Builders of small assembly and packaging machines need a pneumatic gripper with two jaws that swing out of the way. It picks up a part, releases it, and then lets the part or its carrier travel straight past without the gripper being lifted. We sell it to these builders as a catalogue component. They screw on their own fingers and fit it into cramped cells laid out for 34 mm wide grippers. It is a premium product: buyers pay for accuracy and long service without relubrication, though cost still counts. Greases must suit food packaging lines.

The machine supplies filtered air through an outside valve, which also holds the pressure in an emergency stop. Some builders connect hoses; others feed air straight through the plate on the gripper's base. Both must work. Parts are often delicate, so the jaws must not strike them hard. Builders sense the jaw position with their own 4 mm round magnetic switches.

| Item | Target or limit |
|---|---|
| Yearly volume | 800 |
| Opening of each jaw from parallel | 90° |
| Moment of each parallel jaw at 6 bar | 2 N m |
| Air pressure | 2 to 8 bar |
| Workpiece, with fingers reaching 60 mm from the jaw's axis | 0.42 kg |
| Pull on each jaw, away from the base | 220 N |
| Swing time, each way | at most 0.2 s |
| Repeat accuracy at the fingertip | 0.1 mm |
| Body width | 34 mm |
| Length, jaws closed | at most 115 mm |
| Depth over the air connections, without hoses | at most 36 mm |
| Span swept by the jaws | at most 95 mm |
| Mass | at most 270 g |
| Surroundings | dry, up to 90 °C, IP20 |
| Side mounting, either wide face | two M3 screws 28 mm apart, 5 mm centring sleeves |
| Base mounting | two M3 screws 27 mm apart, 5 mm centring sleeves |
| Finger mounting | two M4 screws 10 mm apart, 6 mm centring sleeves |
| Hose fittings | M3 |

# The design

**1. What the loads ask for**

The hardest target is 2 N m from each jaw in a body 34 mm wide. At a 60 mm finger it gives 2,000 / 60 = 33 N. A 0.42 kg part weighs 4.1 N. Held by friction of 0.2 on two fingers, it needs 4.1 / 0.4 = 10 N from each, which leaves a further 23 N for acceleration. The valve holds the pressure in a stop, so I add no spring or brake.

**2. An oval piston between the switch slots**

The 4 mm switches go in 4.2 mm slots in the narrow sides, which reach in to 12.3 mm from the centre. The bore is 19 mm across the width and 22 mm through the thickness, an area of 340 mm². Less the 5 mm rod, 321 mm² pulls the jaws closed: 193 N at 6 bar, or 178 N after an assumed 15 N of seal drag.

- A round 19 mm bore would pull only 143 N, and the jaw moment would fall to about 1.8 N m.
- A round 22 mm bore would pull more, but its retaining-ring groove, 1 mm deeper, would leave 0.3 mm to the switch slots.

The oval also stops the piston turning, so its magnets always face the switches.

**3. A curved slot instead of gears**

Each jaw gets half the pull, 89 N. A rack and pinion would need a pitch radius of 2,000 / 89 = 22 mm even without friction, but the pivots stand only 11.25 mm from the centre. Links could multiply the pull, but they put two pin joints, each with play, between the rod and each jaw.

I use one cross pin on the rod, running in a curved slot in each jaw. The pin travels 24 mm, from 12.3 mm short of the pivots to 11.7 mm past them, and turns each jaw 93°: from 3° past parallel to 90° open. The extra 3° keeps the grip working at parallel.

Near parallel the slot takes 34 mm of stroke per radian, so a jaw gets 89 × 34 = 3.0 N m before friction. I estimate 2.25 N m with a friction of 0.1 and 2.0 N m with 0.15. The price comes in mid swing: with the pin level with the pivots the ratio is 11.25 mm per radian, or 1.0 N m before friction. The jaws are only moving there, not gripping.

**4. Two equal jaws that pass each other**

Both jaws are the same piece, one turned half round. Each has a slotted plate 3.85 mm thick beside the rod's head, and the lobes are stepped to pass with 0.6 mm between them. When open and at rest, the lobes stay 1 mm and the rod's head 0.5 mm inside the housing's end, so the work passes freely.

At 8 bar, with a friction of 0.1, the pin can press on a slot with up to about 290 N. On the slot's convex flank, of 8.5 mm radius, the contact pressure is at most √(79 N/mm × 115,000 × (1/2.49 + 1/8.5) / π), about 1,200 MPa. Mild steel of 300 MPa yield would start to yield at about 500 MPa. The jaws are therefore 450 HB wear steel and the pin is hardened 100Cr6.

The slot is 5.03 mm wide on a 4.98 mm pin. It is milled hard, in one set-up with the pivot bore, so no later quench can distort it.

**5. Guiding the cross pin**

The two slots push the pin sideways in opposite directions, in planes about 10 mm apart, which would twist the rod. Flats on the pin's ends slide in 3 mm grooves in the housing and take this couple. At 8 bar each slot pushes sideways with up to 270 N, so each flat takes 270 × 10 / 15.8 = 171 N. On about 7 mm² that is 24 MPa. A round pin end would touch the groove only along a line.

The pivot pins turn directly in the anodised cheeks. The cheek nearer the slotted plate takes about three quarters of the slot's force and half the 220 N pull: 0.76 × 290 + 110 = 330 N. Over 5 × 5.3 mm that is 12.5 MPa, so I leave out bushes.

**6. Softening the grip, not just the end stop**

A rubber pad on the cover would soften only an empty closing. A part stops the jaws earlier. So the piston pulls the rod through a polyurethane sleeve, which gives wherever the jaws meet the work.

The sleeve is compressed by 2 mm at about 140 N/mm, a preload of 280 N. The pull at 8 bar is 242 N, so a steady grip doesn't squeeze a new sleeve further, but would once creep or heat took 14% of the preload. Blows under 280 N at the rod aren't softened. A flanged cap limits the extra squeeze to 0.8 mm. The same sleeve catches the rod and jaws at both ends of the stroke.

**7. Air, by hose or through the base**

Two channels run up from the base in the front corners. Each meets an M3 port in the front face, and a milled notch leads from it into the bore. The squeezed piston seal never crosses a notch. The base openings are shut by set screws; for a hose-free connection the user removes these and plugs the front ports.

Each front fitting is a fixed throttle with a 0.8 mm orifice. One chamber takes 340 × 24 = 8.2 cm³, and I estimate 0.15 s a swing.

**8. The housing's thin places**

The front wall beside the bore is 1.8 mm thick. At 8 bar it carries 0.8 × 11 / 1.8 = 5 MPa. The drilled ends of the front ports come within 0.6 mm of the bore. The wall outside the retaining-ring groove is only 0.8 mm, but the groove lies outside the cover's seal. The cover loads the ring with 0.8 × 357 = 286 N, about 9 MPa on the groove's shoulder. The 28 mm mounting pattern leaves 0.5 mm of wall beside the 5 mm seats, so the edge bevels stop short of them.

**Making 800 a year**

- Housing: milled from 7075-T6 bar and hard anodised. An extrusion would use only about 72 m a year, and the fork, ports and stepped bore would still need milling.
- Jaws: milled from pre-hardened bar, sides ground.
- Pivot and drive pins: 100Cr6, turned, hardened and ground.
- Rod: 303 stainless, in one piece with its head, so no joint there can loosen.
- Piston and cover: 6061-T6, machined and hard anodised.
- Rod bush: turned phosphor bronze. Damper cap: turned free-cutting steel.
- Retaining ring: laser-cut 301 strip. Throttles and centring sleeves: turned 303.
- Damper: cut from polyurethane tube. Label: cut from polycarbonate film.
- Bought: nitrile seals, neodymium magnets rated to 150 °C, shoulder screw, set screws, plugs and sealing rings.

There are no cables in the gripper; the switches bring their own.

**Putting it together**

1. Push the rod seal in from the base and press the bush in behind it.
2. Lock the drive pin in the rod's head, and feed the rod in from the fork end.
3. Fit magnets and seals to the piston and slide it in from the base. Add damper, cap and shoulder screw.
4. Hook each jaw over the drive pin, push in its pivot and lock it.
5. Fit the cover with its seal, then the retaining ring.
6. Fit base plugs, throttles and label. Pack the sleeves, plugs and O-rings.

Food-grade grease goes on all sliding faces during assembly. For service, the ring comes out with pliers and an M3 screw draws the cover, which opens the way to the piston.

**Check against the brief**

- Opening 90°: met.
- Moment 2 N m: to be tested. The estimate is 2.0 to 2.25 N m, so there is no reserve if the grease fails.
- 2 to 8 bar: housing met at 8 bar, with 5 and 9 MPa against a yield of about 500 MPa; the retaining ring's bending has still to be worked out; smooth running at 2 bar to be tested.
- Workpiece 0.42 kg: met at 6 bar if the moment is, with 33 N against 10 N. The brief sets no pressure for this load, so I take the moment's 6 bar. At 2 bar a 49 N pull gives only 9 to 10 N, with none left for acceleration, so the catalogue must rate lighter parts there.
- Pull 220 N: met, 12.5 MPa in the worse cheek against the same 500 MPa.
- Swing 0.2 s: to be tested. A direct base connection bypasses the throttles, so the valve must then limit the flow.
- Repeat accuracy 0.1 mm: to be tested. An unloaded fingertip has about 0.2 mm of play from the slot; air pressure holds the pin to one flank. The pivots' 0.03 mm and the guides' 0.04 mm add to the play; if the test fails, these fits must be tightened.
- Body width: met, 34 mm.
- Closed length: met, 102.2 mm.
- Depth: met, 31.8 mm.
- Swept span: met, about 82.5 mm.
- Mass: met, 240 g.
- 90 °C: to be tested, above all the damper's preload; if it drops below 242 N, the sleeve must be longer.
- IP20: to be tested with a 12.5 mm ball, as the fork is open at its sides. Dust reaches the slots, but IP20 sets no limit on it.
- Mountings and M3 hoses: met, at 28, 27 and 10 mm with 5 and 6 mm seats, and M3 sockets.
- Switches: to be tested, with an estimated 4.2 mT in each slot.
- Soft closing and life without relubrication: to be tested. If parts are struck too hard, the throttles need a smaller orifice, as far as the 0.2 s swing allows.
- Greases for food packaging: met, by NSF H1 grease throughout.
- Volume of 800: suits these processes. Cost: not costed.

design.py (build123d, millimetres) builds the pieces and their assembly, and ends with product, the parts list, where each made piece names the folder of its shop programs. Its other words: bodies: what moves as one, the first standing still; joins: how the copies of a body hold; joints: a tree, each at 0 in the pose drawn; flexible: thin and springy; stops: copies that meet at the end of a range; followers: pushed along until they touch; order: each copy with the way it comes from, and how far; show: about six seconds of the product at work; stands: false if it is held, hung or bolted down; mounted: what a wall, door or bench holds; beside: lies by the product; pushed: stays until it is moved on; yearly: how many are made in a year; spec: the ratings, loads, sizes and flows of such a product; drives: what moves each axis; tools: tool points with their payload.

FILE: design.py
"""Pneumatic two-jaw radial gripper, size 34, 90 degrees a jaw, with its accessory pack.

Housing coordinates: Z runs from the base to the jaws, X across the wide face, and the ports look to -Y.
"""
from math import atan2, cos, degrees, hypot, radians, sin, sqrt, tan

from build123d import *


# Threads and holes
PITCH = {2.5: 0.45, 3: 0.5, 4: 0.7}
TAP_DRILL = {2.5: 2.05, 3: 2.5, 4: 3.3}
TAP_RUNOUT = 1.6  # pitches of drilled hole below a blind thread
DRILL_POINT = 140
HOLE_LEAD = 0.2
LEAD = 0.3
COAT_ROOM = 0.03  # pivot bores and guide grooves are cut this much over, and the hard coat brings them to size

# Housing, outside
WIDTH, LENGTH = 34, 90
THICK = 26  # over the mounting bands
BAND_FROM, BAND_TO, RELIEF = 29, 61.5, 0.2
FACE_Y = THICK / 2 - RELIEF
TIP_CORNER = 3.5
BEVEL, EDGE_BREAK = 1, 0.2
LAND_LENGTH, BEVEL_RUNOUT = 13, 3.5  # the bevel stops beside the mounting seats
MOUNT_X, MOUNT_Z, MOUNT_M, MOUNT_THREAD = 14, 45.5, 3, 9
MOUNT_SEAT, SEAT_DEPTH = 5, 2.5  # H7, for centring sleeves 5 x 4.35
BRACKET_HOLES, BRACKET_M, BRACKET_THREAD = [(11, 52.5), (9.5, 58)], 2.5, 3.5
PORT_X, PORT_Z, PORT_M, PORT_THREAD = 8, 25, 3, 3  # M3 pneumatic ports, A at +X and B at -X
LABEL_L, LABEL_W, LABEL_T, LABEL_Z, LABEL_GAP, LABEL_RIM = 20, 5, 0.5, 82.5, 0.15, 0.15
BASE_MOUNT_X, BASE_MOUNT_Y = 13.5, 5.5  # both behind the sensor slots, well clear of the direct ports' O-rings
SENSOR_D, SENSOR_X, SENSOR_MOUTH, SENSOR_LENGTH = 4.2, 14.4, 3, 42  # C-slot for 4 mm magnetic switches
TIP_HOLE_X, TIP_HOLE_Y, TIP_M, TIP_THREAD = 5.5, 9.5, 2.5, 4

# Housing, fork
FORK_W, FORK_Z = 14, 55.5
PIVOT_X, PIVOT_Z, PIVOT_D = 11.25, 72.5, 5
FORK_RELIEF_W = 3  # along the foot of each cheek
GUIDE_W, GUIDE_DEPTH, GUIDE_R, GUIDE_Z = 3, 2.4, 4.5, 59.6  # grooves for the drive pin's flats
GUIDE_LEAD, GUIDE_LEAD_Y = 0.5, 8.3  # flared mouths

# Housing, cylinder
BORE_R, OVAL, BORE_TOP = 9.5, 3, 49.6  # oval bore 19 x 22, long in Y, polished to Ra 0.4 before and after the hard coat
MOUTH_BORE_R, COVER_SEAT_R, COVER_SEAT_Z, SEAL_LEAD_ANGLE = 10, 9.75, 5.6, 30  # stepped, so that each O-ring meets only its own cone
SEAL_LEAD = 1 / tan(radians(SEAL_LEAD_ANGLE))  # length of a cone for each mm that it narrows
RING_GROOVE_R, RING_GROOVE_Z, RING_GROOVE_W = 10.5, 1, 0.9
MOUTH_BORE_Z = RING_GROOVE_Z + RING_GROOVE_W
ROD_SIZE, ROD_SEAL_D, ROD_SEAL_H, ROD_SEAL_W, ROD_SEAL_LEAD = 5, 8, 2.2, 2.4, 0.25  # open seat, H7, for a rod seal 5 x 8 x 2.2
ROD_HOLE = 5.2  # the wall backs the seal's heel to 0.12 from the rod
BUSH_D, BUSH_BORE, BUSH_L, BUSH_FLANGE_D, BUSH_FLANGE_T, BUSH_LEAD = ROD_SEAL_D + 0.03, ROD_SIZE + 0.02, 2.4, 11, 0.8, (0.1, 0.3)  # pressing closes its bore to the rod's size
ROD_SEAL_TOP = BORE_TOP + BUSH_L + ROD_SEAL_W
CHANNEL_X, CHANNEL_Y, DIRECT_THREAD = 10, -9.7, 4.2  # air channels; their mouths are the M3 direct ports
NOTCH_D, NOTCH_W, NOTCH_REACH = 12, RING_GROOVE_W, 12.6  # from the bore into each channel
NOTCH_A_Z, NOTCH_B_Z = COVER_SEAT_Z - NOTCH_W, 34.7  # the squeezed piston seal never crosses either
CHANNELS = [(1, PORT_Z + 1.5, DRILL_POINT, NOTCH_A_Z), (-1, NOTCH_B_Z + 0.3, 118, NOTCH_B_Z)]  # side, depth, drill point, notch
NOTCH_ANGLE = degrees(atan2(CHANNEL_Y + OVAL / 2, CHANNEL_X))

# Jaw: X runs along the arm from the pivot, Y toward the other jaw, Z along the pivot
JAW_W = FORK_W - 0.1
ARM_LENGTH, ARM_OUTER, ARM_INNER, ARM_FILLET, TIP_R = 29.5, -5.75, 0.75, 5, 0.4
LOBE_TOP, PRONG_R, PRONG_ANGLE, PRONG_TIP_R = 16.5, 18.2, 150, 0.25
PRONG_NOSE = (-12, 14.2)  # draws the upper prong out, so that its flank bears the pin while the jaw runs on against the damper
LOBE_BACK = [(8, ARM_INNER), (5.5, 12), (1, LOBE_TOP)]
LOBE_BELLY, BELLY_FILLET = [(-13.5, 5.5), (-5, 1.5), (-4.5, -3.5), (-2.5, ARM_OUTER)], 5
RIB_Z, PLATE_Z = -0.3, -3.1  # the rib clears the other jaw, the slotted plate clears the rod's head
HUB_EDGE, HUB_R, HUB_FILLET = [(-12, -6.7), (-1, 4.3), (16, 4.3)], 3, 2
RIB_EDGE, RIB_R, RIB_FILLET = [(-9.5, -2.5), (-1.5, 5.5), (3.5, 5.5), (-2, 19)], 2.6, 0.5
SLOT_R, SLOT_LEAN, SLOT_BEND, SLOT_RUN, SLOT_OVERRUN = 11, 14, 22, 2.9, 25  # 34 mm of stroke a radian from -3 to 6 degrees
SLOT_W = 5.03  # hard-milled in one set-up with the pivot bore; 0.05 on the pin
FINGER_HOLES, FINGER_M, FINGER_SEAT = (15.5, 25.5), 4, 6  # seats H7, for centring sleeves 6 x 5.35
LOCK_M, LOCK_L = 2.5, 3  # set screws on the pivots and the drive pin

# Pins
PIVOT_PIN_D, PIVOT_PIN_L, PIN_CHAMFER = PIVOT_D - 0.03, 25.4, 0.4
CENTRE_D, CENTRE_PILOT, CENTRE_DEPTH = 2.7, 1.25, 2.6
WAIST_D, WAIST_W = 4.2, 3  # groove for a set screw
DRIVE_HOLE, DRIVE_PIN_D, DRIVE_PIN_L, DRIVE_CHAMFER, FLAT_L = 5, 4.98, 17.8, 0.7, 2
FLATS = GUIDE_W - 0.04
LOCK_FLAT_W = LOCK_M + 0.1  # the set screw on this flat centres the drive pin and sets its guide flats along the rod

# Piston rod: Z runs from its end
STROKE, PIN_BELOW = 24, 12.3  # 93 degrees a jaw; closed, the drive pin stands PIN_BELOW short of the pivots
ROD_D, ROD_LEAD, ROD_M, ROD_THREAD, ROD_SINK = ROD_SIZE - 0.04, (0.15, 0.55), 3, 8, 0.1
HEAD_D, HEAD_FLATS, HEAD_BELOW, HEAD_ABOVE, HEAD_R, HEAD_CHAMFER = 9, 6, 3.7, 5.3, 1.2, 0.5

# Retaining ring and cover, in housing coordinates
RING_R, RING_W, RING_T, RING_GAP = RING_GROOVE_R + 0.05, 1.3, 0.8, 6  # flat and drawn free: it presses on its groove's floor
RING_TAPER = 0.4  # wider at its back and narrower toward its lugs, so that pliers close it evenly to pass the mouth
LUG_W, LUG_Y, LUG_HOLE, LUG_FILLET = 2.8, 7.6, 1.2, 0.4  # eyes for circlip pliers
COVER_R, COVER_FROM, COVER_TO = COVER_SEAT_R - 0.05, RING_GROOVE_Z + RING_T, 5.8
COVER_CORD, COVER_GROOVE_R, COVER_GROOVE_Z, COVER_GROOVE_W = 1, 8.95, 2.8, 1.3
DISH_R, DISH_Z, AIR_SLOT_W = 8, 4.8, 3
PULLER_D, PULLER_Z, PULLER_M, PULLER_THREAD = 8, 0.2, 3, 2.7  # boss with a blind thread to draw the cover out by

# Piston and damper: Z runs from the piston's underside
CAP_D, CAP_TOP, CAP_FLANGE_D, CAP_FLANGE_T, CAP_GAP, CAP_BORE, CAP_HOLE = 8.85, 3.5, 11, 1.2, 0.8, 7.2, 4.1
PISTON_CLOSED_Z = DISH_Z + CAP_FLANGE_T + CAP_GAP  # the cap lands on the cover, and the piston can run on by CAP_GAP against the damper
PISTON_R, FLANGE_H = BORE_R - 0.15, 4.6  # carried by the rod and centred by its seal, clear of the bore
PISTON_H = BORE_TOP - BUSH_FLANGE_T - STROKE - PISTON_CLOSED_Z
BOSS_D, BOSS_H, NECK_D = 12.5, 16.5, 9
POCKET_D, POCKET_H, STEM_HOLE = 9, 14.5, 4
PISTON_CORD, PISTON_GROOVE_R, PISTON_GROOVE_Z, PISTON_GROOVE_W = 1.5, 8.2, 1.7, 1.9
STEM_CORD, STEM_SEAL_D, STEM_SEAL_W = 1, 5.6, 1.5  # open seat in the pocket's floor, shut by the damper
MAGNET_D, MAGNET_H, MAGNET_HOLE, MAGNET_DEPTH = 4, 1, 4.1, 1.2  # sunk clear of the damper cap's flange
MAGNET_PLACES = [(x, y) for x in (6.7, -6.7) for y in (2.4, -2.4)]  # all the same pole down; 4.2 mT in each sensor slot
DAMPER_D, DAMPER_BORE, DAMPER_PRELOAD = 8, 4.2, 2  # 95 Shore A, 140 N/mm: 280 N as fitted, more than the pull at 8 bar
DAMPER_L, DAMPER_Z = POCKET_H - CAP_TOP + DAMPER_PRELOAD, 2.1  # drawn free, into the cap and the pocket's floor that it presses on
STEM_D, STEM_L, STEM_THREAD, STEM_HEAD_D, STEM_HEAD_H, STEM_KEY = 3.97, 16, 7, 7, 3, 2  # ISO 7379 shoulder screw 4 x 16, M3
STEM_SEAT_Z = PISTON_H - STEM_L

# Throttles and accessory pack
HEX_AF, HEX_CORNERS, HEX_H, HEX_TOP_D, HEX_CHAMFER, HEX_TURN = 5, 5.5, 5.2, 4.8, 30, 15
NICK_D, NICK_W, NICK_Z = 5.1, 0.5, 3.2  # groove round a throttle's corners
STUB_L, STUB_RELIEF_D, STUB_RELIEF_W, ORIFICE = 3, 2.3, 1, 0.8
SOCKET_THREAD, SOCKET_LEAD = 3.5, 0.3  # M3 socket for a hose fitting
WASHER_D, WASHER_BORE, WASHER_T = 5.5, 2.9, 0.8  # pushed over the thread, it stays on its stub
DIRECT_PLUG_L, DIRECT_PLUG_SUNK = 3, 0.4
PLUG_HEX_H = 3
FINGER_SLEEVE, MOUNT_SLEEVE = (FINGER_SEAT - 0.02, 4.2, 5.35), (MOUNT_SEAT - 0.02, 3.2, 4.35)  # outside, bore, length
SLEEVE_LEAD = (0.2, 0.7)
PACK_RING = (3, 1)

JAW_ANGLE, JAW_CLOSED, JAW_OPEN = 4.5, -3, 90


def polar(r, angle):
    return Vector(r * cos(radians(angle)), r * sin(radians(angle)))


def both_sides(points):
    return [(side * x, y) for x, y in points for side in (1, -1)]


# The pin stands at the slot's mouth at both ends of the stroke, and deepest in it at mid stroke.
MOUTH_R = hypot(PIVOT_X, PIN_BELOW)
JAW_PLAY = degrees((SLOT_W - DRIVE_PIN_D) / 2 / MOUTH_R)
MOUTH_ANGLE = JAW_CLOSED - JAW_PLAY + degrees(atan2(PIVOT_X, -PIN_BELOW))
SLOT_HEADING = MOUTH_ANGLE - 180 + SLOT_LEAN
SLOT_CENTRE = polar(MOUTH_R, MOUTH_ANGLE) + polar(SLOT_R, SLOT_HEADING + 90)
ROD_PIN_Z = PIVOT_Z - PIN_BELOW - PISTON_CLOSED_Z - PISTON_H
BASE_HEIGHT = PIVOT_Z + ARM_LENGTH * cos(radians(JAW_ANGLE)) + (ARM_INNER - TIP_R) * sin(radians(JAW_ANGLE))
LUG_HOLES = both_sides([((RING_GAP + LUG_W) / 2, LUG_Y + LUG_W / 2)])


def pin_in_slot(angle):
    """Where the drive pin stands in a jaw that is open by angle: on the slot's straight, or else on its arc."""
    along, across = polar(1, angle), polar(PIVOT_X, angle + 90)
    run, normal = (polar(1, SLOT_HEADING + SLOT_BEND + turn) for turn in (0, 90))
    centre = SLOT_CENTRE - across
    z = (centre.dot(normal) - SLOT_R) / along.dot(normal)
    if (along * z - centre).dot(run) < 0:
        z = centre.dot(along) - sqrt(SLOT_R**2 - centre.cross(along).Z ** 2)
    return across + along * z


def lift(angle):
    """The stroke from the closed stop that opens the jaws by angle."""
    return PIN_BELOW + pin_in_slot(angle).dot(polar(1, angle))


LIFT = lift(JAW_ANGLE)

UP = (Align.CENTER, Align.CENTER, Align.MIN)
DOWN = (Align.CENTER, Align.CENTER, Align.MAX)


def turned(*points):
    """A solid of revolution about Z through (radius, z) points."""
    with BuildPart() as solid:
        with BuildSketch(Plane.XZ):
            with BuildLine():
                Polyline(*points, close=True)
            make_face()
        revolve(axis=Axis.Z)
    return solid.part


def swept(length, *points):
    """The (radius, z) points turned about Z, and drawn out along Y by length."""
    with BuildPart() as solid:
        for end in (1, -1):
            with BuildSketch(Plane(origin=(0, end * length / 2, 0), x_dir=(end, 0, 0), z_dir=(0, -end, 0))) as section:
                with BuildLine():
                    Polyline(*points, close=True)
                make_face()
            revolve(axis=Axis((0, end * length / 2, 0), (0, 0, 1)), revolution_arc=180)
            extrude(section.sketch, amount=length, dir=(0, -end, 0))
    return solid.part


def drilling(*steps, lead=HOLE_LEAD, point=DRILL_POINT):
    """The room of a stepped hole down -Z: (diameter, depth) from the mouth, with a lead-in and the drill's point."""
    r = steps[0][0] / 2
    points = [(0, 0), (r + lead, 0), (r, -lead)] if lead else [(0, 0), (r, 0)]
    for (d, depth), (next_d, _) in zip(steps, steps[1:]):
        points += [(d / 2, -depth), (next_d / 2, -depth)]
    d, depth = steps[-1]
    return turned(*points, (d / 2, -depth), (0, -depth - d / 2 / tan(radians(point / 2))))


def drill_depth(size, thread):
    return thread + TAP_RUNOUT * PITCH[size]


def tapped(size, thread):
    """The steps of a blind tapped hole."""
    return (size, thread), (TAP_DRILL[size], drill_depth(size, thread))


def oval(r):
    with BuildSketch() as outline:
        SlotCenterToCenter(OVAL, 2 * r, rotation=90)
    return outline.sketch


def oval_slab(r, z, height):
    with BuildPart() as slab:
        with BuildSketch(Plane.XY.offset(z)):
            add(oval(r))
        extrude(amount=height)
    return slab.part


def side_plane(side, y):
    """On the front (-1) or back (1) of the housing, looking out of it; its second axis is Z."""
    return Plane(origin=(0, side * y, 0), x_dir=(-side, 0, 0), z_dir=(0, side, 0))


def notch_centre(side):
    x, y, _ = polar(NOTCH_REACH - NOTCH_D / 2, NOTCH_ANGLE)
    return side * x, y - OVAL / 2


def housing_outline():
    x = WIDTH / 2
    return [(-x, 0), (x, 0), (x, LENGTH - TIP_CORNER), (x - TIP_CORNER, LENGTH), (TIP_CORNER - x, LENGTH), (-x, LENGTH - TIP_CORNER)]


def make_housing():
    with BuildPart() as housing:
        # Block with bevelled edges and a raised mounting band on both wide faces
        with BuildSketch(Plane.XZ):
            Polygon(*housing_outline(), align=None)
        extrude(amount=THICK / 2, both=True)
        chamfer(housing.edges().filter_by(Plane.XZ).filter_by_position(Axis.Z, LENGTH - TIP_CORNER, LENGTH), BEVEL)
        stretches = [(WIDTH / 2 - BEVEL + BEVEL_RUNOUT, MOUNT_Z + end * (LAND_LENGTH + LENGTH) / 2) for end in (1, -1)]
        with Locations(side_plane(-1, THICK / 2), side_plane(1, THICK / 2)), Locations(*both_sides(stretches)):
            add(swept(LENGTH, (0, 0), (BEVEL_RUNOUT, 0), (0, -BEVEL_RUNOUT)), mode=Mode.SUBTRACT)
        with GridLocations(WIDTH, THICK, 2, 2):
            Box(EDGE_BREAK * sqrt(2), EDGE_BREAK * sqrt(2), LENGTH, rotation=(0, 0, 45), align=UP, mode=Mode.SUBTRACT)
        with Locations(side_plane(-1, FACE_Y), side_plane(1, FACE_Y)):
            with Locations((0, BAND_FROM)):
                Box(WIDTH, LENGTH, BEVEL, align=(Align.CENTER, Align.MAX, Align.MIN), mode=Mode.SUBTRACT)
            with Locations((0, BAND_TO)):
                Box(WIDTH, LENGTH, BEVEL, align=(Align.CENTER, Align.MIN, Align.MIN), mode=Mode.SUBTRACT)
        chamfer(housing.faces().sort_by(Axis.Z)[0].edges(), EDGE_BREAK)

        # Fork, guide grooves and pivot bores
        with Locations((0, 0, FORK_Z)):
            Box(WIDTH, FORK_W, LENGTH, align=UP, mode=Mode.SUBTRACT)
        fork_edges = housing.edges().filter_by_position(Axis.Y, -FORK_W / 2, FORK_W / 2).filter_by_position(Axis.Z, FORK_Z, LENGTH)
        chamfer(fork_edges - fork_edges.filter_by(Axis.X).group_by(Axis.Z)[0], LEAD)
        with Locations((0, 0, FORK_Z)):
            Box(WIDTH, FORK_W + 2 * RELIEF, FORK_RELIEF_W, align=UP, mode=Mode.SUBTRACT)
        with BuildSketch(Plane.YZ):
            with Locations(*both_sides([(FORK_W / 2 + GUIDE_DEPTH - GUIDE_R, GUIDE_Z + LENGTH / 2)])):
                SlotCenterToCenter(LENGTH, 2 * GUIDE_R, rotation=90)
        extrude(amount=(GUIDE_W + COAT_ROOM) / 2, both=True, mode=Mode.SUBTRACT)
        flare = GUIDE_W / 2 + GUIDE_LEAD
        add(swept(2 * GUIDE_LEAD_Y, (0, LENGTH), (flare, LENGTH), (0, LENGTH - flare)), mode=Mode.SUBTRACT)
        with Locations(side_plane(-1, FACE_Y), side_plane(1, FACE_Y)), Locations(*both_sides([(PIVOT_X, PIVOT_Z)])):
            add(drilling((PIVOT_D + COAT_ROOM, FACE_Y), point=180), mode=Mode.SUBTRACT)
        with Locations((0, 0, LENGTH)), GridLocations(2 * TIP_HOLE_X, 2 * TIP_HOLE_Y, 2, 2):
            add(drilling(*tapped(TIP_M, TIP_THREAD)), mode=Mode.SUBTRACT)

        # Cylinder: mouth, cover seat and bore, with a cone for the seals at each step; ring groove
        seat_from, bore_from = MOUTH_BORE_Z + (MOUTH_BORE_R - COVER_SEAT_R) * SEAL_LEAD, COVER_SEAT_Z + (COVER_SEAT_R - BORE_R) * SEAL_LEAD
        add(swept(OVAL, (0, 0), (MOUTH_BORE_R + LEAD, 0), (MOUTH_BORE_R, LEAD), (MOUTH_BORE_R, MOUTH_BORE_Z), (COVER_SEAT_R, seat_from), (COVER_SEAT_R, COVER_SEAT_Z),
                  (BORE_R, bore_from), (BORE_R, BORE_TOP), (0, BORE_TOP)), mode=Mode.SUBTRACT)
        add(oval_slab(RING_GROOVE_R, RING_GROOVE_Z, RING_GROOVE_W), mode=Mode.SUBTRACT)

        # Dividing wall: one seat for the rod seal and its bush, open toward the cylinder
        rod, seal = ROD_HOLE / 2, ROD_SEAL_D / 2
        add(turned((0, BORE_TOP), (seal + ROD_SEAL_LEAD, BORE_TOP), (seal, BORE_TOP + ROD_SEAL_LEAD * SEAL_LEAD), (seal, ROD_SEAL_TOP), (rod, ROD_SEAL_TOP),
                   (rod, FORK_Z - LEAD), (rod + LEAD, FORK_Z), (0, FORK_Z)), mode=Mode.SUBTRACT)

        # Air: ports, channels from the base, notches into the bore
        base = Plane(origin=(0, 0, 0), x_dir=(1, 0, 0), z_dir=(0, 0, -1))
        with Locations(side_plane(-1, FACE_Y)), Locations(*both_sides([(PORT_X, PORT_Z)])):
            add(drilling(*tapped(PORT_M, PORT_THREAD)), mode=Mode.SUBTRACT)
        for side, depth, point, notch_z in CHANNELS:
            with Locations(base), Locations((side * CHANNEL_X, -CHANNEL_Y)):
                add(drilling((PORT_M, DIRECT_THREAD), (TAP_DRILL[PORT_M], depth), point=point), mode=Mode.SUBTRACT)
            with Locations((*notch_centre(side), notch_z)):
                Cylinder(NOTCH_D / 2, NOTCH_W, align=UP, mode=Mode.SUBTRACT)

        # Mounting holes with their sleeve seats, and holes for sensor brackets
        with Locations(side_plane(-1, THICK / 2), side_plane(1, THICK / 2)):
            with Locations(*both_sides([(MOUNT_X, MOUNT_Z)])):
                add(drilling((MOUNT_SEAT, SEAT_DEPTH), (MOUNT_M, MOUNT_THREAD), (TAP_DRILL[MOUNT_M], THICK / 2), point=180), mode=Mode.SUBTRACT)
            with Locations(*both_sides(BRACKET_HOLES)):
                add(drilling(*tapped(BRACKET_M, BRACKET_THREAD)), mode=Mode.SUBTRACT)
        with Locations(base), Locations(*both_sides([(BASE_MOUNT_X, -BASE_MOUNT_Y)])):
            add(drilling((MOUNT_SEAT, SEAT_DEPTH), *tapped(MOUNT_M, MOUNT_THREAD)), mode=Mode.SUBTRACT)

        # Sensor slots in the narrow sides
        with Locations(base), Locations(*both_sides([(SENSOR_X, 0)])):
            add(drilling((SENSOR_D, SENSOR_LENGTH), lead=0), mode=Mode.SUBTRACT)
        for side in (1, -1):
            with BuildSketch(Plane.YZ.offset(side * SENSOR_X)):
                SlotOverall(2 * SENSOR_LENGTH, SENSOR_MOUTH, rotation=90)
            extrude(amount=side * WIDTH, mode=Mode.SUBTRACT)

        # Label recess
        r = LABEL_W / 2
        with Locations(side_plane(-1, FACE_Y)), Locations(Pos(0, LABEL_Z) * Rot(0, 0, 90)):
            add(swept(LABEL_L - LABEL_W, (0, 0), (r + LABEL_RIM, 0), (r, -LABEL_RIM), (r, -LABEL_T), (0, -LABEL_T)), mode=Mode.SUBTRACT)
    return housing.part


def make_rod_bush():
    """Guides the rod, keeps the rod seal in its seat and stops the piston; its flange bears on z = 0."""
    bore, shank, flange, (lead_r, lead_z) = BUSH_BORE / 2, BUSH_D / 2, BUSH_FLANGE_D / 2, BUSH_LEAD
    with BuildPart() as bush:
        add(turned((bore, -BUSH_FLANGE_T), (flange, -BUSH_FLANGE_T), (flange, 0), (shank, 0), (shank, BUSH_L - lead_z), (shank - lead_r, BUSH_L),
                   (bore + LEAD, BUSH_L), (bore, BUSH_L - LEAD)))
    return bush.part


def cam_slot():
    """The slot that the drive pin runs in: an arc from the open mouth, then a short straight."""
    with BuildSketch() as slot:
        with BuildLine():
            bend = CenterArc(SLOT_CENTRE, SLOT_R, SLOT_HEADING - 90 - SLOT_OVERRUN, SLOT_OVERRUN + SLOT_BEND)
            centre = Wire([bend.edge(), PolarLine(bend @ 1, SLOT_RUN, SLOT_HEADING + SLOT_BEND).edge()])
        SlotArc(centre, SLOT_W)
    return slot.sketch


def jaw_outline():
    """The jaw's side before the slot is cut."""
    upper_prong, lower_prong = (-sqrt(PRONG_R**2 - LOBE_TOP**2), LOBE_TOP), polar(PRONG_R, PRONG_ANGLE)
    with BuildSketch() as outline:
        with BuildLine():
            Polyline(lower_prong, *LOBE_BELLY, (ARM_LENGTH, ARM_OUTER), (ARM_LENGTH, ARM_INNER), *LOBE_BACK, upper_prong, PRONG_NOSE)
            RadiusArc(PRONG_NOSE, lower_prong, -PRONG_R)
        make_face()
        fillet(outline.vertices().sort_by_distance(LOBE_BACK[0])[0], ARM_FILLET)
        fillet(outline.vertices().sort_by_distance(LOBE_BELLY[1])[0], BELLY_FILLET)
        fillet(outline.vertices().group_by(Axis.X)[-1], TIP_R)
    return outline.sketch


def jaw_profile():
    with BuildSketch() as profile:
        add(jaw_outline())
        rim, corners = profile.wire(), profile.vertices()
        add(cam_slot(), mode=Mode.SUBTRACT)
        mouth = [v for v in profile.vertices() if rim.distance_to(v) < 0.01 and all(v.distance_to(c) > 0.01 for c in corners)]
        fillet(mouth, PRONG_TIP_R)
    return profile.sketch


def hub_edge():
    with BuildLine() as edge:
        FilletPolyline(*HUB_EDGE, radius=HUB_R)
    return edge.wire()


def rib_edge():
    with BuildLine() as edge:
        FilletPolyline(*RIB_EDGE, radius=(RIB_FILLET, RIB_R))
    return edge.wire()


def make_jaw():
    far = 2 * PRONG_R
    with BuildPart() as jaw:
        with BuildSketch():
            add(jaw_profile())
        extrude(amount=JAW_W / 2, both=True)
        chamfer(jaw.edges().filter_by(Plane.XY), EDGE_BREAK)

        # Half of the lobe's width goes, so that the two jaws pass each other
        with BuildPart(mode=Mode.SUBTRACT) as step:
            with BuildSketch(Plane.XY.offset(RIB_Z)):
                with BuildLine():
                    add(hub_edge())
                    Polyline(HUB_EDGE[-1], (HUB_EDGE[-1][0], far), (-far, far), (-far, HUB_EDGE[0][1]), HUB_EDGE[0])
                make_face()
            extrude(amount=JAW_W, dir=(0, 0, 1))
            fillet(step.edges().group_by(Axis.Z)[0], HUB_FILLET)

        # Room for the rod's head beside the slotted plate
        with BuildPart(mode=Mode.SUBTRACT) as pocket:
            with BuildSketch(Plane.XY.offset(PLATE_Z)):
                with BuildLine():
                    add(rib_edge())
                    Polyline(RIB_EDGE[-1], (-far, RIB_EDGE[-1][1]), (-far, RIB_EDGE[0][1]), RIB_EDGE[0])
                make_face()
            extrude(amount=JAW_W, dir=(0, 0, 1))
            fillet(pocket.edges().group_by(Axis.Z)[0], RIB_FILLET)

        # Pivot bore with its set screw, and the finger connection on the outer face
        with Locations(Plane.XY.offset(JAW_W / 2), Plane.YX.offset(JAW_W / 2)):
            add(drilling((PIVOT_D, JAW_W / 2), lead=LEAD, point=180), mode=Mode.SUBTRACT)
        with Locations(Plane.XZ.offset(-ARM_OUTER)):
            add(drilling((LOCK_M, -ARM_OUTER), point=180), mode=Mode.SUBTRACT)
            with Locations(*[(x, 0) for x in FINGER_HOLES]):
                add(drilling((FINGER_SEAT, SEAT_DEPTH), (FINGER_M, ARM_INNER - ARM_OUTER), point=180), mode=Mode.SUBTRACT)
    return jaw.part


def make_pivot_pin():
    r, end, waist = PIVOT_PIN_D / 2, PIVOT_PIN_L / 2, WAIST_W / 2
    half = [(WAIST_D / 2, waist), (r, waist), (r, end - PIN_CHAMFER), (r - PIN_CHAMFER, end), (0, end)]
    with BuildPart() as pin:
        add(turned(*half, *[(x, -z) for x, z in reversed(half)]))
        with Locations(Plane.XY.offset(PIVOT_PIN_L / 2), Plane.YX.offset(PIVOT_PIN_L / 2)):
            CounterSinkHole(CENTRE_PILOT / 2, CENTRE_D / 2, CENTRE_DEPTH, counter_sink_angle=60)  # DIN 332 centre hole
    return pin.part


def make_drive_pin():
    with BuildPart() as pin:
        Cylinder(DRIVE_PIN_D / 2, DRIVE_PIN_L)
        chamfer(pin.edges().filter_by(GeomType.CIRCLE), DRIVE_CHAMFER)
        with Locations((0, (WAIST_D + DRIVE_PIN_D) / 2)):
            Box(DRIVE_PIN_D, DRIVE_PIN_D, LOCK_FLAT_W, mode=Mode.SUBTRACT)
        with Locations((0, 0, DRIVE_PIN_L / 2), (0, 0, -DRIVE_PIN_L / 2)), GridLocations(FLATS + DRIVE_PIN_D, 0, 2, 1):
            Box(DRIVE_PIN_D, DRIVE_PIN_D, 2 * FLAT_L, mode=Mode.SUBTRACT)
    return pin.part


def make_piston_rod():
    r, head, neck, top = ROD_D / 2, HEAD_D / 2, ROD_PIN_Z - HEAD_BELOW, ROD_PIN_Z + HEAD_ABOVE
    with BuildPart() as rod:
        add(turned((0, 0), (r - ROD_LEAD[0], 0), (r, ROD_LEAD[1]), (r, neck), (head - HEAD_CHAMFER, neck), (head, neck + HEAD_CHAMFER), (head, top), (0, top)))
        fillet(rod.edges().group_by(Axis.Z)[-1], HEAD_R)
        with Locations((0, 0, neck)), GridLocations(0, HEAD_FLATS + HEAD_D, 1, 2):
            Box(HEAD_D, HEAD_D, top, align=UP, mode=Mode.SUBTRACT)
        with Locations(side_plane(-1, HEAD_FLATS / 2), side_plane(1, HEAD_FLATS / 2)), Locations((0, ROD_PIN_Z)):
            add(drilling((DRIVE_HOLE, HEAD_FLATS / 2), point=180), mode=Mode.SUBTRACT)
        with Locations((0, 0, top)):
            add(drilling((LOCK_M, HEAD_ABOVE), point=180), mode=Mode.SUBTRACT)
        with Locations(Plane.YX):
            add(drilling(*tapped(ROD_M, ROD_THREAD), lead=ROD_SINK), mode=Mode.SUBTRACT)
    return rod.part


def make_piston():
    boss, neck, pocket, stem, seal = BOSS_D / 2, NECK_D / 2, POCKET_D / 2, STEM_HOLE / 2, STEM_SEAL_D / 2
    seal_top = POCKET_H + STEM_SEAL_W
    with BuildPart() as piston:
        # Oval flange with the seal's groove
        add(oval_slab(PISTON_R, 0, FLANGE_H))
        chamfer(piston.edges().group_by(Axis.Z)[0], EDGE_BREAK)
        chamfer(piston.edges().group_by(Axis.Z)[-1], EDGE_BREAK)
        with BuildSketch(Plane.XY.offset(PISTON_GROOVE_Z)):
            add(oval(BORE_R))
            add(oval(PISTON_GROOVE_R), mode=Mode.SUBTRACT)
        extrude(amount=PISTON_GROOVE_W, mode=Mode.SUBTRACT)
        # Boss, hollow for the damper and the stem seal; the rod's end stands on its crown
        add(turned((0, FLANGE_H), (boss, FLANGE_H), (boss, BOSS_H - LEAD), (boss - LEAD, BOSS_H), (neck, BOSS_H), (neck, PISTON_H - LEAD), (neck - LEAD, PISTON_H), (0, PISTON_H)))
        add(turned((0, 0), (pocket + LEAD, 0), (pocket, LEAD), (pocket, POCKET_H), (seal + HOLE_LEAD, POCKET_H), (seal, POCKET_H + HOLE_LEAD * SEAL_LEAD), (seal, seal_top),
                   (stem, seal_top), (stem, PISTON_H), (0, PISTON_H)), mode=Mode.SUBTRACT)
        with Locations(*MAGNET_PLACES):
            Hole(MAGNET_HOLE / 2, MAGNET_DEPTH)
    return piston.part


def make_damper():
    with BuildPart() as damper:
        with BuildSketch():
            Circle(DAMPER_D / 2)
            Circle(DAMPER_BORE / 2, mode=Mode.SUBTRACT)
        extrude(amount=DAMPER_L)
    return damper.part


def make_damper_cap():
    with BuildPart() as cap:
        with Locations((0, 0, -CAP_GAP)):
            Cylinder(CAP_FLANGE_D / 2, CAP_FLANGE_T, align=DOWN)
            Cylinder(CAP_D / 2, CAP_GAP + CAP_TOP, align=UP)
        chamfer(cap.edges().group_by(Axis.Z)[0] + cap.edges().group_by(Axis.Z)[-1], LEAD)
        with Locations(Plane.YX.offset(CAP_GAP + CAP_FLANGE_T)):
            add(drilling((CAP_BORE, CAP_GAP + CAP_FLANGE_T + STEM_SEAT_Z), (CAP_HOLE, PISTON_H)), mode=Mode.SUBTRACT)
    return cap.part


def make_cover():
    with BuildPart() as cover:
        add(oval_slab(COVER_R, COVER_FROM, COVER_TO - COVER_FROM))
        chamfer(cover.edges().group_by(Axis.Z)[-1], LEAD)
        with BuildSketch(Plane.XY.offset(COVER_GROOVE_Z)):
            add(oval(COVER_SEAT_R))
            add(oval(COVER_GROOVE_R), mode=Mode.SUBTRACT)
        extrude(amount=COVER_GROOVE_W, mode=Mode.SUBTRACT)
        # The dish stops the damper cap; two opposite gaps in its rim let the air of port A under the piston, whichever way round it goes in
        with BuildSketch(Plane.XY.offset(COVER_TO)):
            add(oval(DISH_R))
            with Locations((0, -OVAL / 2)):
                Rectangle(WIDTH / 2, AIR_SLOT_W, rotation=NOTCH_ANGLE, align=(Align.MIN, Align.CENTER))
            with Locations((0, OVAL / 2)):
                Rectangle(WIDTH / 2, AIR_SLOT_W, rotation=NOTCH_ANGLE + 180, align=(Align.MIN, Align.CENTER))
        extrude(amount=DISH_Z - COVER_TO, mode=Mode.SUBTRACT)
        r = PULLER_D / 2
        add(turned((0, PULLER_Z), (r - EDGE_BREAK, PULLER_Z), (r, PULLER_Z + EDGE_BREAK), (r, COVER_FROM), (0, COVER_FROM)))
        with Locations(Plane.YX.offset(-PULLER_Z)):
            add(drilling(*tapped(PULLER_M, PULLER_THREAD), point=180), mode=Mode.SUBTRACT)
    return cover.part


def ring_outline():
    from_foot = (Align.CENTER, Align.MIN)
    with BuildSketch() as outline:
        add(oval(RING_R))
        with BuildSketch(mode=Mode.SUBTRACT):
            with Locations((0, RING_TAPER)):
                add(oval(RING_R - RING_W))
            with Locations((0, LUG_Y)):
                Rectangle(RING_GAP + 2 * LUG_W, RING_R, align=from_foot, mode=Mode.SUBTRACT)
        Rectangle(RING_GAP, 2 * RING_R, align=from_foot, mode=Mode.SUBTRACT)
        fillet(outline.vertices().filter_by_position(Axis.Y, OVAL, 2 * RING_R), LUG_FILLET)
        with Locations(*LUG_HOLES):
            Circle(LUG_HOLE / 2, mode=Mode.SUBTRACT)
    return outline.sketch


def make_retaining_ring():
    with BuildPart() as ring:
        extrude(ring_outline(), amount=RING_T)
    return ring.part


def hexagon_stud(height):
    """A hexagon with turned and chamfered corners on an M3 stub; the hexagon stands on z = 0."""
    top, corner, r = HEX_TOP_D / 2, HEX_CORNERS / 2, PORT_M / 2
    drop = (corner - top) * tan(radians(HEX_CHAMFER))
    with BuildPart() as stud:
        with BuildSketch():
            RegularPolygon(HEX_AF / 2, 6, major_radius=False)
        extrude(amount=height)
        add(turned((0, 0), (corner, 0), (corner, height - drop), (top, height), (0, height)), mode=Mode.INTERSECT)
        add(turned((0, 0), (STUB_RELIEF_D / 2, 0), (STUB_RELIEF_D / 2, -STUB_RELIEF_W), (r, -STUB_RELIEF_W), (r, LEAD - STUB_L), (r - LEAD, -STUB_L), (0, -STUB_L)))
    return stud.part


def make_throttle():
    with BuildPart() as throttle:
        add(hexagon_stud(HEX_H))
        add(turned((NICK_D / 2, NICK_Z), (HEX_AF, NICK_Z), (HEX_AF, NICK_Z + NICK_W), (NICK_D / 2, NICK_Z + NICK_W)), mode=Mode.SUBTRACT)
        with Locations((0, 0, HEX_H)):
            add(drilling(*tapped(PORT_M, SOCKET_THREAD), lead=SOCKET_LEAD), mode=Mode.SUBTRACT)
        Hole(ORIFICE / 2)
    return throttle.part


def make_label():
    with BuildPart() as label:
        with BuildSketch():
            SlotOverall(LABEL_L - 2 * LABEL_GAP, LABEL_W - 2 * LABEL_GAP)
        extrude(amount=LABEL_T)
    return label.part


def centring_sleeve(outside, bore, length):
    r, (lead_r, lead_z) = outside / 2, SLEEVE_LEAD
    with BuildPart() as sleeve:
        add(turned((bore / 2, 0), (r - lead_r, 0), (r, lead_z), (r, length - lead_z), (r - lead_r, length), (bore / 2, length)))
    return sleeve.part


def make_finger_sleeve():
    return centring_sleeve(*FINGER_SLEEVE)


def make_mounting_sleeve():
    return centring_sleeve(*MOUNT_SLEEVE)


# Bought parts


def hex_socket(key, depth):
    with BuildPart() as socket:
        with BuildSketch():
            RegularPolygon(key / 2, 6, major_radius=False)
        extrude(amount=-depth)
    return socket.part


def set_screw(size, length):
    r, point = size / 2, 0.12 * size
    with BuildPart() as screw:
        add(turned((0, 0), (r, 0), (r, point - length), (r - point, -length), (0, -length)))
        add(hex_socket(size / 2, 1.2), mode=Mode.SUBTRACT)
    return screw.part


def make_set_screw():
    return set_screw(LOCK_M, LOCK_L)


def make_direct_port_plug():
    return set_screw(PORT_M, DIRECT_PLUG_L)


def make_piston_screw():
    with BuildPart() as screw:
        Cylinder(STEM_HEAD_D / 2, STEM_HEAD_H, align=UP)
        Cylinder(STEM_D / 2, STEM_L, align=DOWN)
        Cylinder(ROD_M / 2, STEM_L + STEM_THREAD, align=DOWN)
        chamfer(screw.edges().group_by(Axis.Z)[0] + screw.edges().group_by(Axis.Z)[-1], LEAD)
        with Locations((0, 0, STEM_HEAD_H)):
            add(hex_socket(STEM_KEY, STEM_KEY), mode=Mode.SUBTRACT)
    return screw.part


def make_magnet():
    with BuildPart() as magnet:
        Cylinder(MAGNET_D / 2, MAGNET_H, align=UP)
        chamfer(magnet.edges().filter_by(GeomType.CIRCLE), 0.15)
    return magnet.part


def o_ring(bore, cord):
    with BuildPart() as ring:
        Torus((bore + cord) / 2, cord / 2)
    return ring.part


def oval_o_ring(root, cord):
    """An O-ring as it lies in an oval groove."""
    with BuildPart() as ring:
        path = oval(root + cord / 2).wire()
        with BuildSketch(Plane(origin=path @ 0, z_dir=path % 0)):
            Circle(cord / 2)
        sweep(path=path)
    return ring.part


def make_piston_seal():
    return oval_o_ring(PISTON_GROOVE_R, PISTON_CORD)


def make_cover_seal():
    return oval_o_ring(COVER_GROOVE_R, COVER_CORD)


def make_stem_seal():
    return o_ring(STEM_HOLE, STEM_CORD)


def make_adapter_seal():
    return o_ring(*PACK_RING)


def make_rod_seal():
    """A U-cup, its lips toward the cylinder at z = 0."""
    inner, outer, height, lip = ROD_SIZE / 2, ROD_SEAL_D / 2, ROD_SEAL_H, 0.2
    middle = (inner + outer) / 2
    with BuildPart() as seal:
        add(turned((inner - lip, 0), (middle - 2 * lip, 0), (middle, height / 2), (middle + 2 * lip, 0), (outer + lip, 0), (outer, height / 2), (outer, height), (inner, height), (inner, height / 2)))
    return seal.part


def make_sealing_ring():
    with BuildPart() as ring:
        Cylinder(WASHER_D / 2, WASHER_T, align=UP)
        Hole(WASHER_BORE / 2)
    return ring.part


def make_screw_plug():
    return hexagon_stud(PLUG_HEX_H)


HANG = Pos(0, 0, BASE_HEIGHT) * Rot(0, 180, 0)
PISTON_AT = HANG * Pos(0, 0, PISTON_CLOSED_Z + LIFT)
ROD_AT = PISTON_AT * Pos(0, 0, PISTON_H)
JAWS_AT = [HANG * Rot(0, 0, turn) * Pos(PIVOT_X, 0, PIVOT_Z) * Rot(0, JAW_ANGLE - 90, 0) * Rot(90, 0, 0) for turn in (0, 180)]
LOCKS_AT = [*[place * Rot(90, 0, 0) for place in JAWS_AT], ROD_AT * Pos(0, 0, ROD_PIN_Z)]
PORTS_AT = [HANG * Location(side_plane(-1, FACE_Y)) * Pos(side * PORT_X, PORT_Z) for side in (1, -1)]


def lying(x, y, heading, radius, middle):
    """On its side on the floor, with the point `middle` of its axis over x, y."""
    return Pos(x, y, radius) * Rot(0, 0, heading) * Rot(0, 90, 0) * Pos(0, 0, -middle)

FINGER_SLEEVES_AT = [lying(x, y, heading, FINGER_SLEEVE[0] / 2, FINGER_SLEEVE[2] / 2) for x, y, heading in [(-14.5, -35.5, 20), (-12.5, -44, 15), (-1.5, -36.5, 105), (7, -36.5, 5)]]
MOUNT_SLEEVES_AT = [lying(x, y, heading, MOUNT_SLEEVE[0] / 2, MOUNT_SLEEVE[2] / 2) for x, y, heading in [(-6.5, -43, 20), (-0.5, -44, -5)]]
PLUGS_AT = [lying(x, y, heading, WASHER_D / 2, PLUG_HEX_H / 2) * Rot(0, 0, 30) for x, y, heading in [(-18, -45, 15), (-8, -33.5, 95)]]
PACK_RINGS_AT = [Pos(x, y, PACK_RING[1] / 2) for x, y in [(42, 16.5), (25.5, -26)]]

if __name__ == "__main__":
    jaw, pivot_pin, lock = make_jaw(), make_pivot_pin(), make_set_screw()
    magnet, direct_port_plug, throttle, sealing_ring = make_magnet(), make_direct_port_plug(), make_throttle(), make_sealing_ring()
    finger_sleeve, mounting_sleeve, screw_plug, adapter_seal = make_finger_sleeve(), make_mounting_sleeve(), make_screw_plug(), make_adapter_seal()
    assembly = Compound(children=[
        HANG * make_housing(),  # Housing-1
        *[place * jaw for place in JAWS_AT],  # Jaw
        *[place * pivot_pin for place in JAWS_AT],  # Pivot pin
        *[place * Pos(0, 0, WAIST_D / 2 + LOCK_L) * lock for place in LOCKS_AT],  # Set screw
        ROD_AT * make_piston_rod(),  # Piston rod-1
        ROD_AT * Pos(0, 0, ROD_PIN_Z) * Rot(90, 0, 0) * make_drive_pin(),  # Drive pin-1
        HANG * Pos(0, 0, ROD_SEAL_TOP - ROD_SEAL_H) * make_rod_seal(),  # Rod seal-1
        HANG * Pos(0, 0, BORE_TOP) * make_rod_bush(),  # Rod bush-1
        PISTON_AT * make_piston(),  # Piston-1
        PISTON_AT * Pos(0, 0, PISTON_GROOVE_Z + PISTON_GROOVE_W / 2) * make_piston_seal(),  # Piston seal-1
        PISTON_AT * Pos(0, 0, POCKET_H + STEM_SEAL_W - STEM_CORD / 2) * make_stem_seal(),  # Stem seal-1
        *[PISTON_AT * Pos(x, y, MAGNET_DEPTH - MAGNET_H) * magnet for x, y in MAGNET_PLACES],  # Magnet
        PISTON_AT * Pos(0, 0, DAMPER_Z) * make_damper(),  # Damper-1
        PISTON_AT * make_damper_cap(),  # Damper cap-1
        PISTON_AT * Pos(0, 0, STEM_SEAT_Z) * Rot(180, 0, 0) * make_piston_screw(),  # Piston screw-1
        HANG * make_cover(),  # Cover-1
        HANG * Pos(0, 0, COVER_GROOVE_Z + COVER_GROOVE_W / 2) * make_cover_seal(),  # Cover seal-1
        HANG * Pos(0, 0, RING_GROOVE_Z) * make_retaining_ring(),  # Retaining ring-1
        *[HANG * Pos(side * CHANNEL_X, CHANNEL_Y, DIRECT_PLUG_SUNK) * Rot(180, 0, 0) * direct_port_plug for side in (1, -1)],  # Direct port plug
        *[place * Pos(0, 0, WASHER_T) * Rot(0, 0, HEX_TURN) * throttle for place in PORTS_AT],  # Throttle
        *[place * sealing_ring for place in PORTS_AT + [plug * Pos(0, 0, -WASHER_T) for plug in PLUGS_AT]],  # Sealing ring
        HANG * Location(side_plane(-1, FACE_Y - LABEL_T)) * Pos(0, LABEL_Z) * make_label(),  # Label-1
        *[place * finger_sleeve for place in FINGER_SLEEVES_AT],  # Finger sleeve
        *[place * mounting_sleeve for place in MOUNT_SLEEVES_AT],  # Mounting sleeve
        *[place * screw_plug for place in PLUGS_AT],  # Screw plug
        *[place * adapter_seal for place in PACK_RINGS_AT],  # Adapter seal
    ])


def at(place, x=0, y=0, z=0):
    return list((place * Pos(x, y, z)).position)


def thread(male, size, start, end):
    return {"male": male, "d": size, "pitch": PITCH[size], "from": list(start), "to": list(end)}


def rubber(name):
    return {"bought": name, "material": "rubber NBR", "finish": "black rubber"}


def outward(place):
    """The way that a jaw's outer face looks."""
    return list(-Plane(place).y_dir)


def unhook(place):
    """The moves that slide a jaw's slot off the drive pin, chord by chord, and take the jaw out at the fork's end."""
    pin = pin_in_slot(JAW_ANGLE) - SLOT_CENTRE
    pins = [Vector(at(place, *pin.rotate(Axis.Z, -angle))) for angle in range(0, 40, 5)]
    return [*(list(a - b) for a, b in zip(pins, pins[1:])), list(Vector(FROM_FORK) * 2 * ARM_LENGTH)]


# Supply: filtered air at 6 bar (2 to 8) from an outside 5/2 valve, 16 cm3 swept in a double stroke. There is no electric part and no cable.
# Port A: throttle, channel, lower notch, under the piston; the jaws open. Port B: throttle, channel, upper notch, rod side; they close.
# Greased for life at assembly, both NSF H1: a PTFE seal grease in the bore, on the rod and on all seals; an EP grease in the cam slots,
# guide grooves and pivot bores and on the jaws' sides. At 6 bar a parallel jaw gives 2.25 N m with the grease's friction of 0.1, and 2.0 with 0.15.
BAR, MOST_BAR, SWING_SECONDS = 6, 8, 0.15
SEAL_DRAG = 15  # N
FINGER_LENGTH = 60
JAW_MOMENT, JAW_FZ = 2000, 220  # N mm for each parallel jaw at 6 bar, and its rated pull in N
ROD_SIDE_AREA = oval(BORE_R).area - Circle(ROD_SIZE / 2).area
PULL, MOST_PULL = (round(ROD_SIDE_AREA * bar / 10) - SEAL_DRAG for bar in (BAR, MOST_BAR))
CLOSED, OPEN = -LIFT, STROKE - LIFT
JAW_RANGE = [JAW_CLOSED - 3 * JAW_PLAY - JAW_ANGLE, JAW_OPEN + 3 * JAW_PLAY - JAW_ANGLE]
SWING = list(range(JAW_CLOSED, JAW_OPEN + 1, 3))
SHOW_ANGLES = [a for a in SWING[:-1] if a > JAW_ANGLE] + SWING[::-1] + [a for a in SWING[1:] if a < JAW_ANGLE] + [JAW_ANGLE]
MAGNETS = [f"Magnet-{n}" for n in (1, 2, 3, 4)]
PISTON_GROUP = ["Piston-1", "Piston seal-1", "Stem seal-1", *MAGNETS, "Damper-1", "Damper cap-1", "Piston screw-1", "Piston rod-1", "Drive pin-1", "Set screw-3"]
LOOSE = [f"Finger sleeve-{n}" for n in (1, 2, 3, 4)] + [f"{name}-{n}" for name in ("Mounting sleeve", "Adapter seal") for n in (1, 2)]
PACK = LOOSE + ["Screw plug-1", "Screw plug-2", "Sealing ring-3", "Sealing ring-4"]
STUB_THREAD = thread(True, PORT_M, (0, 0, -STUB_RELIEF_W), (0, 0, -STUB_L))
FROM_BASE, FROM_FORK, FROM_FRONT, FROM_BACK = [0, 0, 1], [0, 0, -1], [0, -1, 0], [0, 1, 0]

product = {
    "name": "Pneumatic two-jaw radial gripper 34-90",
    "yearly": 800,
    "pieces": {
        "Housing": {"folder": "housing", "material": "aluminium 7075-T6", "finish": "#857654 anodised aluminium",
                    "threads": [thread(False, PORT_M, (side * PORT_X, -FACE_Y, PORT_Z), (side * PORT_X, PORT_THREAD - FACE_Y, PORT_Z)) for side in (1, -1)]},
        "Jaw": {"folder": "jaw", "material": "wear steel 450 HB", "finish": "blackened steel"},
        "Pivot pin": {"folder": "pivot_pin", "material": "bearing steel 100Cr6", "finish": "steel"},
        "Drive pin": {"folder": "drive_pin", "material": "bearing steel 100Cr6", "finish": "steel"},
        "Piston rod": {"folder": "piston_rod", "material": "stainless steel 303", "finish": "stainless steel"},
        "Rod bush": {"folder": "rod_bush", "material": "phosphor bronze", "finish": "bronze"},
        "Piston": {"folder": "piston", "material": "aluminium 6061-T6", "finish": "#857654 anodised aluminium"},
        "Damper": {"folder": "damper", "material": "TPU", "finish": "#a8432f rubber"},
        "Damper cap": {"folder": "damper_cap", "material": "free-cutting steel 11SMnPb30", "finish": "blackened steel"},
        "Cover": {"folder": "cover", "material": "aluminium 6061-T6", "finish": "#857654 anodised aluminium"},
        "Retaining ring": {"folder": "retaining_ring", "material": "stainless spring steel 301", "finish": "stainless steel", "flexible": True},
        "Throttle": {"folder": "throttle", "material": "stainless steel 303", "finish": "stainless steel", "threads": [STUB_THREAD]},
        "Label": {"folder": "label", "material": "PC", "finish": "#101c38 plastic"},
        "Finger sleeve": {"folder": "finger_sleeve", "material": "stainless steel 303", "finish": "stainless steel"},
        "Mounting sleeve": {"folder": "mounting_sleeve", "material": "stainless steel 303", "finish": "stainless steel"},
        "Set screw": {"bought": f"ISO4026 M{LOCK_M}x{LOCK_L}"},
        "Direct port plug": {"bought": f"ISO4026 M{PORT_M}x{DIRECT_PLUG_L}"},
        "Piston screw": {"bought": "shoulder screw ISO 7379 4 x 16, M3, 12.9", "material": "alloy steel 42CrMo4", "finish": "blackened steel",
                         "threads": [thread(True, ROD_M, (0, 0, -STEM_L), (0, 0, -STEM_L - STEM_THREAD))]},
        "Magnet": {"bought": f"disc magnet {MAGNET_D} x {MAGNET_H}, neodymium N42SH, 150 C", "material": "neodymium", "finish": "chrome", "grams": 0.09},
        "Piston seal": rubber("O-ring 18 x 1.5 NBR 70"),
        "Cover seal": rubber("O-ring 19.5 x 1 NBR 70"),
        "Stem seal": rubber(f"ORING {STEM_HOLE}x{STEM_CORD}"),
        "Adapter seal": rubber("ORING {}x{}".format(*PACK_RING)),
        "Rod seal": rubber("pneumatic rod lip seal 5 x 8 x 2.2 NBR"),
        "Sealing ring": {"bought": f"captive sealing ring M3, {WASHER_BORE} x {WASHER_D} x {WASHER_T}, polyamide", "material": "PA6", "finish": "black plastic"},
        "Screw plug": {"bought": "hexagon blanking plug M3", "material": "brass C360", "finish": "nickel", "threads": [STUB_THREAD]},
    },
    "bodies": {
        "housing": ["Housing-1"],
        "piston": PISTON_GROUP,
        "left jaw": ["Jaw-1", "Pivot pin-1", "Set screw-1"],
        "right jaw": ["Jaw-2", "Pivot pin-2", "Set screw-2"],
    },
    "joins": [
        *[[magnet, "Piston-1", "glue"] for magnet in MAGNETS],
        *[[f"Set screw-{n}", held, "glue"] for n, held in enumerate(("Jaw-1", "Jaw-2", "Piston rod-1"), 1)],  # medium threadlocker
        ["Piston screw-1", "Piston rod-1", "glue"],  # medium threadlocker
        *[[f"Direct port plug-{n}", "Housing-1", "glue"] for n in (1, 2)],  # anaerobic thread sealant
        ["Label-1", "Housing-1", "glue"],
        ["Rod bush-1", "Housing-1", "press"],
        ["Retaining ring-1", "Housing-1", "snap"],
    ],
    "joints": [
        {"name": "stroke", "type": "slide", "on": "housing", "moves": "piston", "at": at(ROD_AT), "axis": FROM_FORK, "range": [CLOSED, OPEN]},
        {"name": "left jaw", "type": "hinge", "on": "housing", "moves": "left jaw", "at": at(JAWS_AT[0]), "axis": FROM_BACK, "range": JAW_RANGE},
        {"name": "right jaw", "type": "hinge", "on": "housing", "moves": "right jaw", "at": at(JAWS_AT[1]), "axis": FROM_FRONT, "range": JAW_RANGE},
    ],
    "stops": [{"joint": "stroke", "at": CLOSED, "between": ["Damper cap-1", "Cover-1"]}, {"joint": "stroke", "at": OPEN, "between": ["Piston-1", "Rod bush-1"]}],
    "followers": [{"joint": "left jaw", "between": ["Jaw-1", "Drive pin-1"], "pushed": True}, {"joint": "right jaw", "between": ["Jaw-2", "Drive pin-1"], "pushed": True}],
    "drives": [{"joint": "stroke", "by": ["Housing-1", "Piston-1"], "rated": PULL, "peak": MOST_PULL, "speed": round(STROKE / SWING_SECONDS)}],
    "tools": [{"on": "Jaw-1", "at": at(JAWS_AT[0], FINGER_LENGTH, PIVOT_X), "payload_kg": 0.42}],  # at the end of the longest finger; both jaws share it
    "order": [
        {"put": ["Housing-1"]},
        {"put": ["Rod seal-1"], "from": FROM_BASE, "travel": 60},  # greased, heel first, on a mandrel
        {"put": ["Rod bush-1"], "from": FROM_BASE, "travel": 60},  # pressed in to its flange
        {"group": "rod", "steps": [
            {"put": ["Piston rod-1"]},
            {"put": ["Drive pin-1"], "from": FROM_FRONT, "travel": 20},
            {"put": ["Set screw-3"], "from": FROM_FORK, "travel": 10},  # tightened on the pin's flat
        ]},
        {"put": ["@rod"], "from": FROM_FORK, "travel": 70},  # rod and guide grooves greased
        {"group": "piston", "steps": [
            {"put": ["Piston-1"]},
            {"put": MAGNETS, "from": FROM_BASE, "travel": 5},
            {"put": ["Stem seal-1"], "from": FROM_BASE, "travel": 20},
            {"put": ["Piston seal-1"], "from": FROM_BASE, "travel": 10},
        ]},
        {"put": ["@piston"], "from": FROM_BASE, "travel": 40},  # bore and seals greased
        {"put": ["Damper-1"], "from": FROM_BASE, "travel": 35},
        {"put": ["Damper cap-1"], "from": FROM_BASE, "travel": 25},
        {"put": ["Piston screw-1"], "from": FROM_BASE, "travel": 40},
        *[step for n, place in enumerate(JAWS_AT, 1) for step in (
            {"put": [f"Jaw-{n}"], "path": unhook(place)},  # slot and sides greased; one hand holds it while the other puts its pivot in
            {"put": [f"Pivot pin-{n}"], "from": FROM_FRONT, "travel": 30},  # greased, and pushed flush by a pad that lands on the cheek
            {"put": [f"Set screw-{n}"], "from": outward(place), "travel": 10})],
        {"group": "cover", "steps": [{"put": ["Cover-1"]}, {"put": ["Cover seal-1"], "from": FROM_FORK, "travel": 10}]},
        {"put": ["@cover"], "from": FROM_BASE, "travel": 15},
        {"put": ["Retaining ring-1"], "from": FROM_BASE, "travel": 10},  # drawn together by its eyes
        {"put": ["Direct port plug-1", "Direct port plug-2"], "from": FROM_BASE, "travel": 10},
        *[step for n in (1, 2) for step in (
            {"group": f"throttle {n}", "steps": [{"put": [f"Throttle-{n}"]}, {"put": [f"Sealing ring-{n}"], "from": FROM_BACK, "travel": 5}]},
            {"put": [f"@throttle {n}"], "from": FROM_FRONT, "travel": 10})],
        {"put": ["Label-1"], "from": FROM_FRONT, "travel": 10},
        *[{"put": [copy], "from": FROM_BASE, "travel": 8} for copy in LOOSE],
        *[step for n, place in enumerate(PLUGS_AT, 1) for step in (
            {"group": f"plug {n}", "steps": [{"put": [f"Screw plug-{n}"]}, {"put": [f"Sealing ring-{n + 2}"], "from": list(-Plane(place).z_dir), "travel": 5}]},
            {"put": [f"@plug {n}"], "from": FROM_BASE, "travel": 8})],
    ],
    "show": [
        {"move": {"stroke": lift(angle) - LIFT, "left jaw": angle - JAW_ANGLE, "right jaw": angle - JAW_ANGLE}, "seconds": 0.1, "steady": True} for angle in SHOW_ANGLES
    ],
    "stands": False,
    "mounted": ["Housing-1"],
    "beside": PACK,
    "spec": {
        "grams": 240,
        "ip": 20,
        "work": [{"drive": "stroke", "by": "fluid", "out": "left jaw", "travel": JAW_OPEN - JAW_CLOSED, "newtons": JAW_MOMENT, "rated": PULL}],
        "loads": [{"in": "Housing-1", "bar": MOST_BAR},
                  *[{"on": f"Jaw-{n}", "newtons": JAW_FZ, "way": FROM_FORK, "at": at(place, FINGER_HOLES[1], ARM_OUTER)} for n, place in enumerate(JAWS_AT, 1)],
                  *[{"joint": name, "newton_metres": JAW_MOMENT / 1000} for name in ("left jaw", "right jaw")]],
        "flows": [{"of": "air", "bar": BAR, "in": at(place, z=WASHER_T + HEX_H - 1), "out": at(HANG, y=BORE_R - 1, z=z), "bore": ORIFICE}
                  for place, z in zip(PORTS_AT, (PISTON_CLOSED_Z + LIFT / 2, BORE_TOP - 2))],
        "mates": [["Throttle-1", "M3"], ["Throttle-2", "M3"], ["Housing-1", "M3"], ["Jaw-1", "M4"], ["Jaw-2", "M4"]],
    },
}
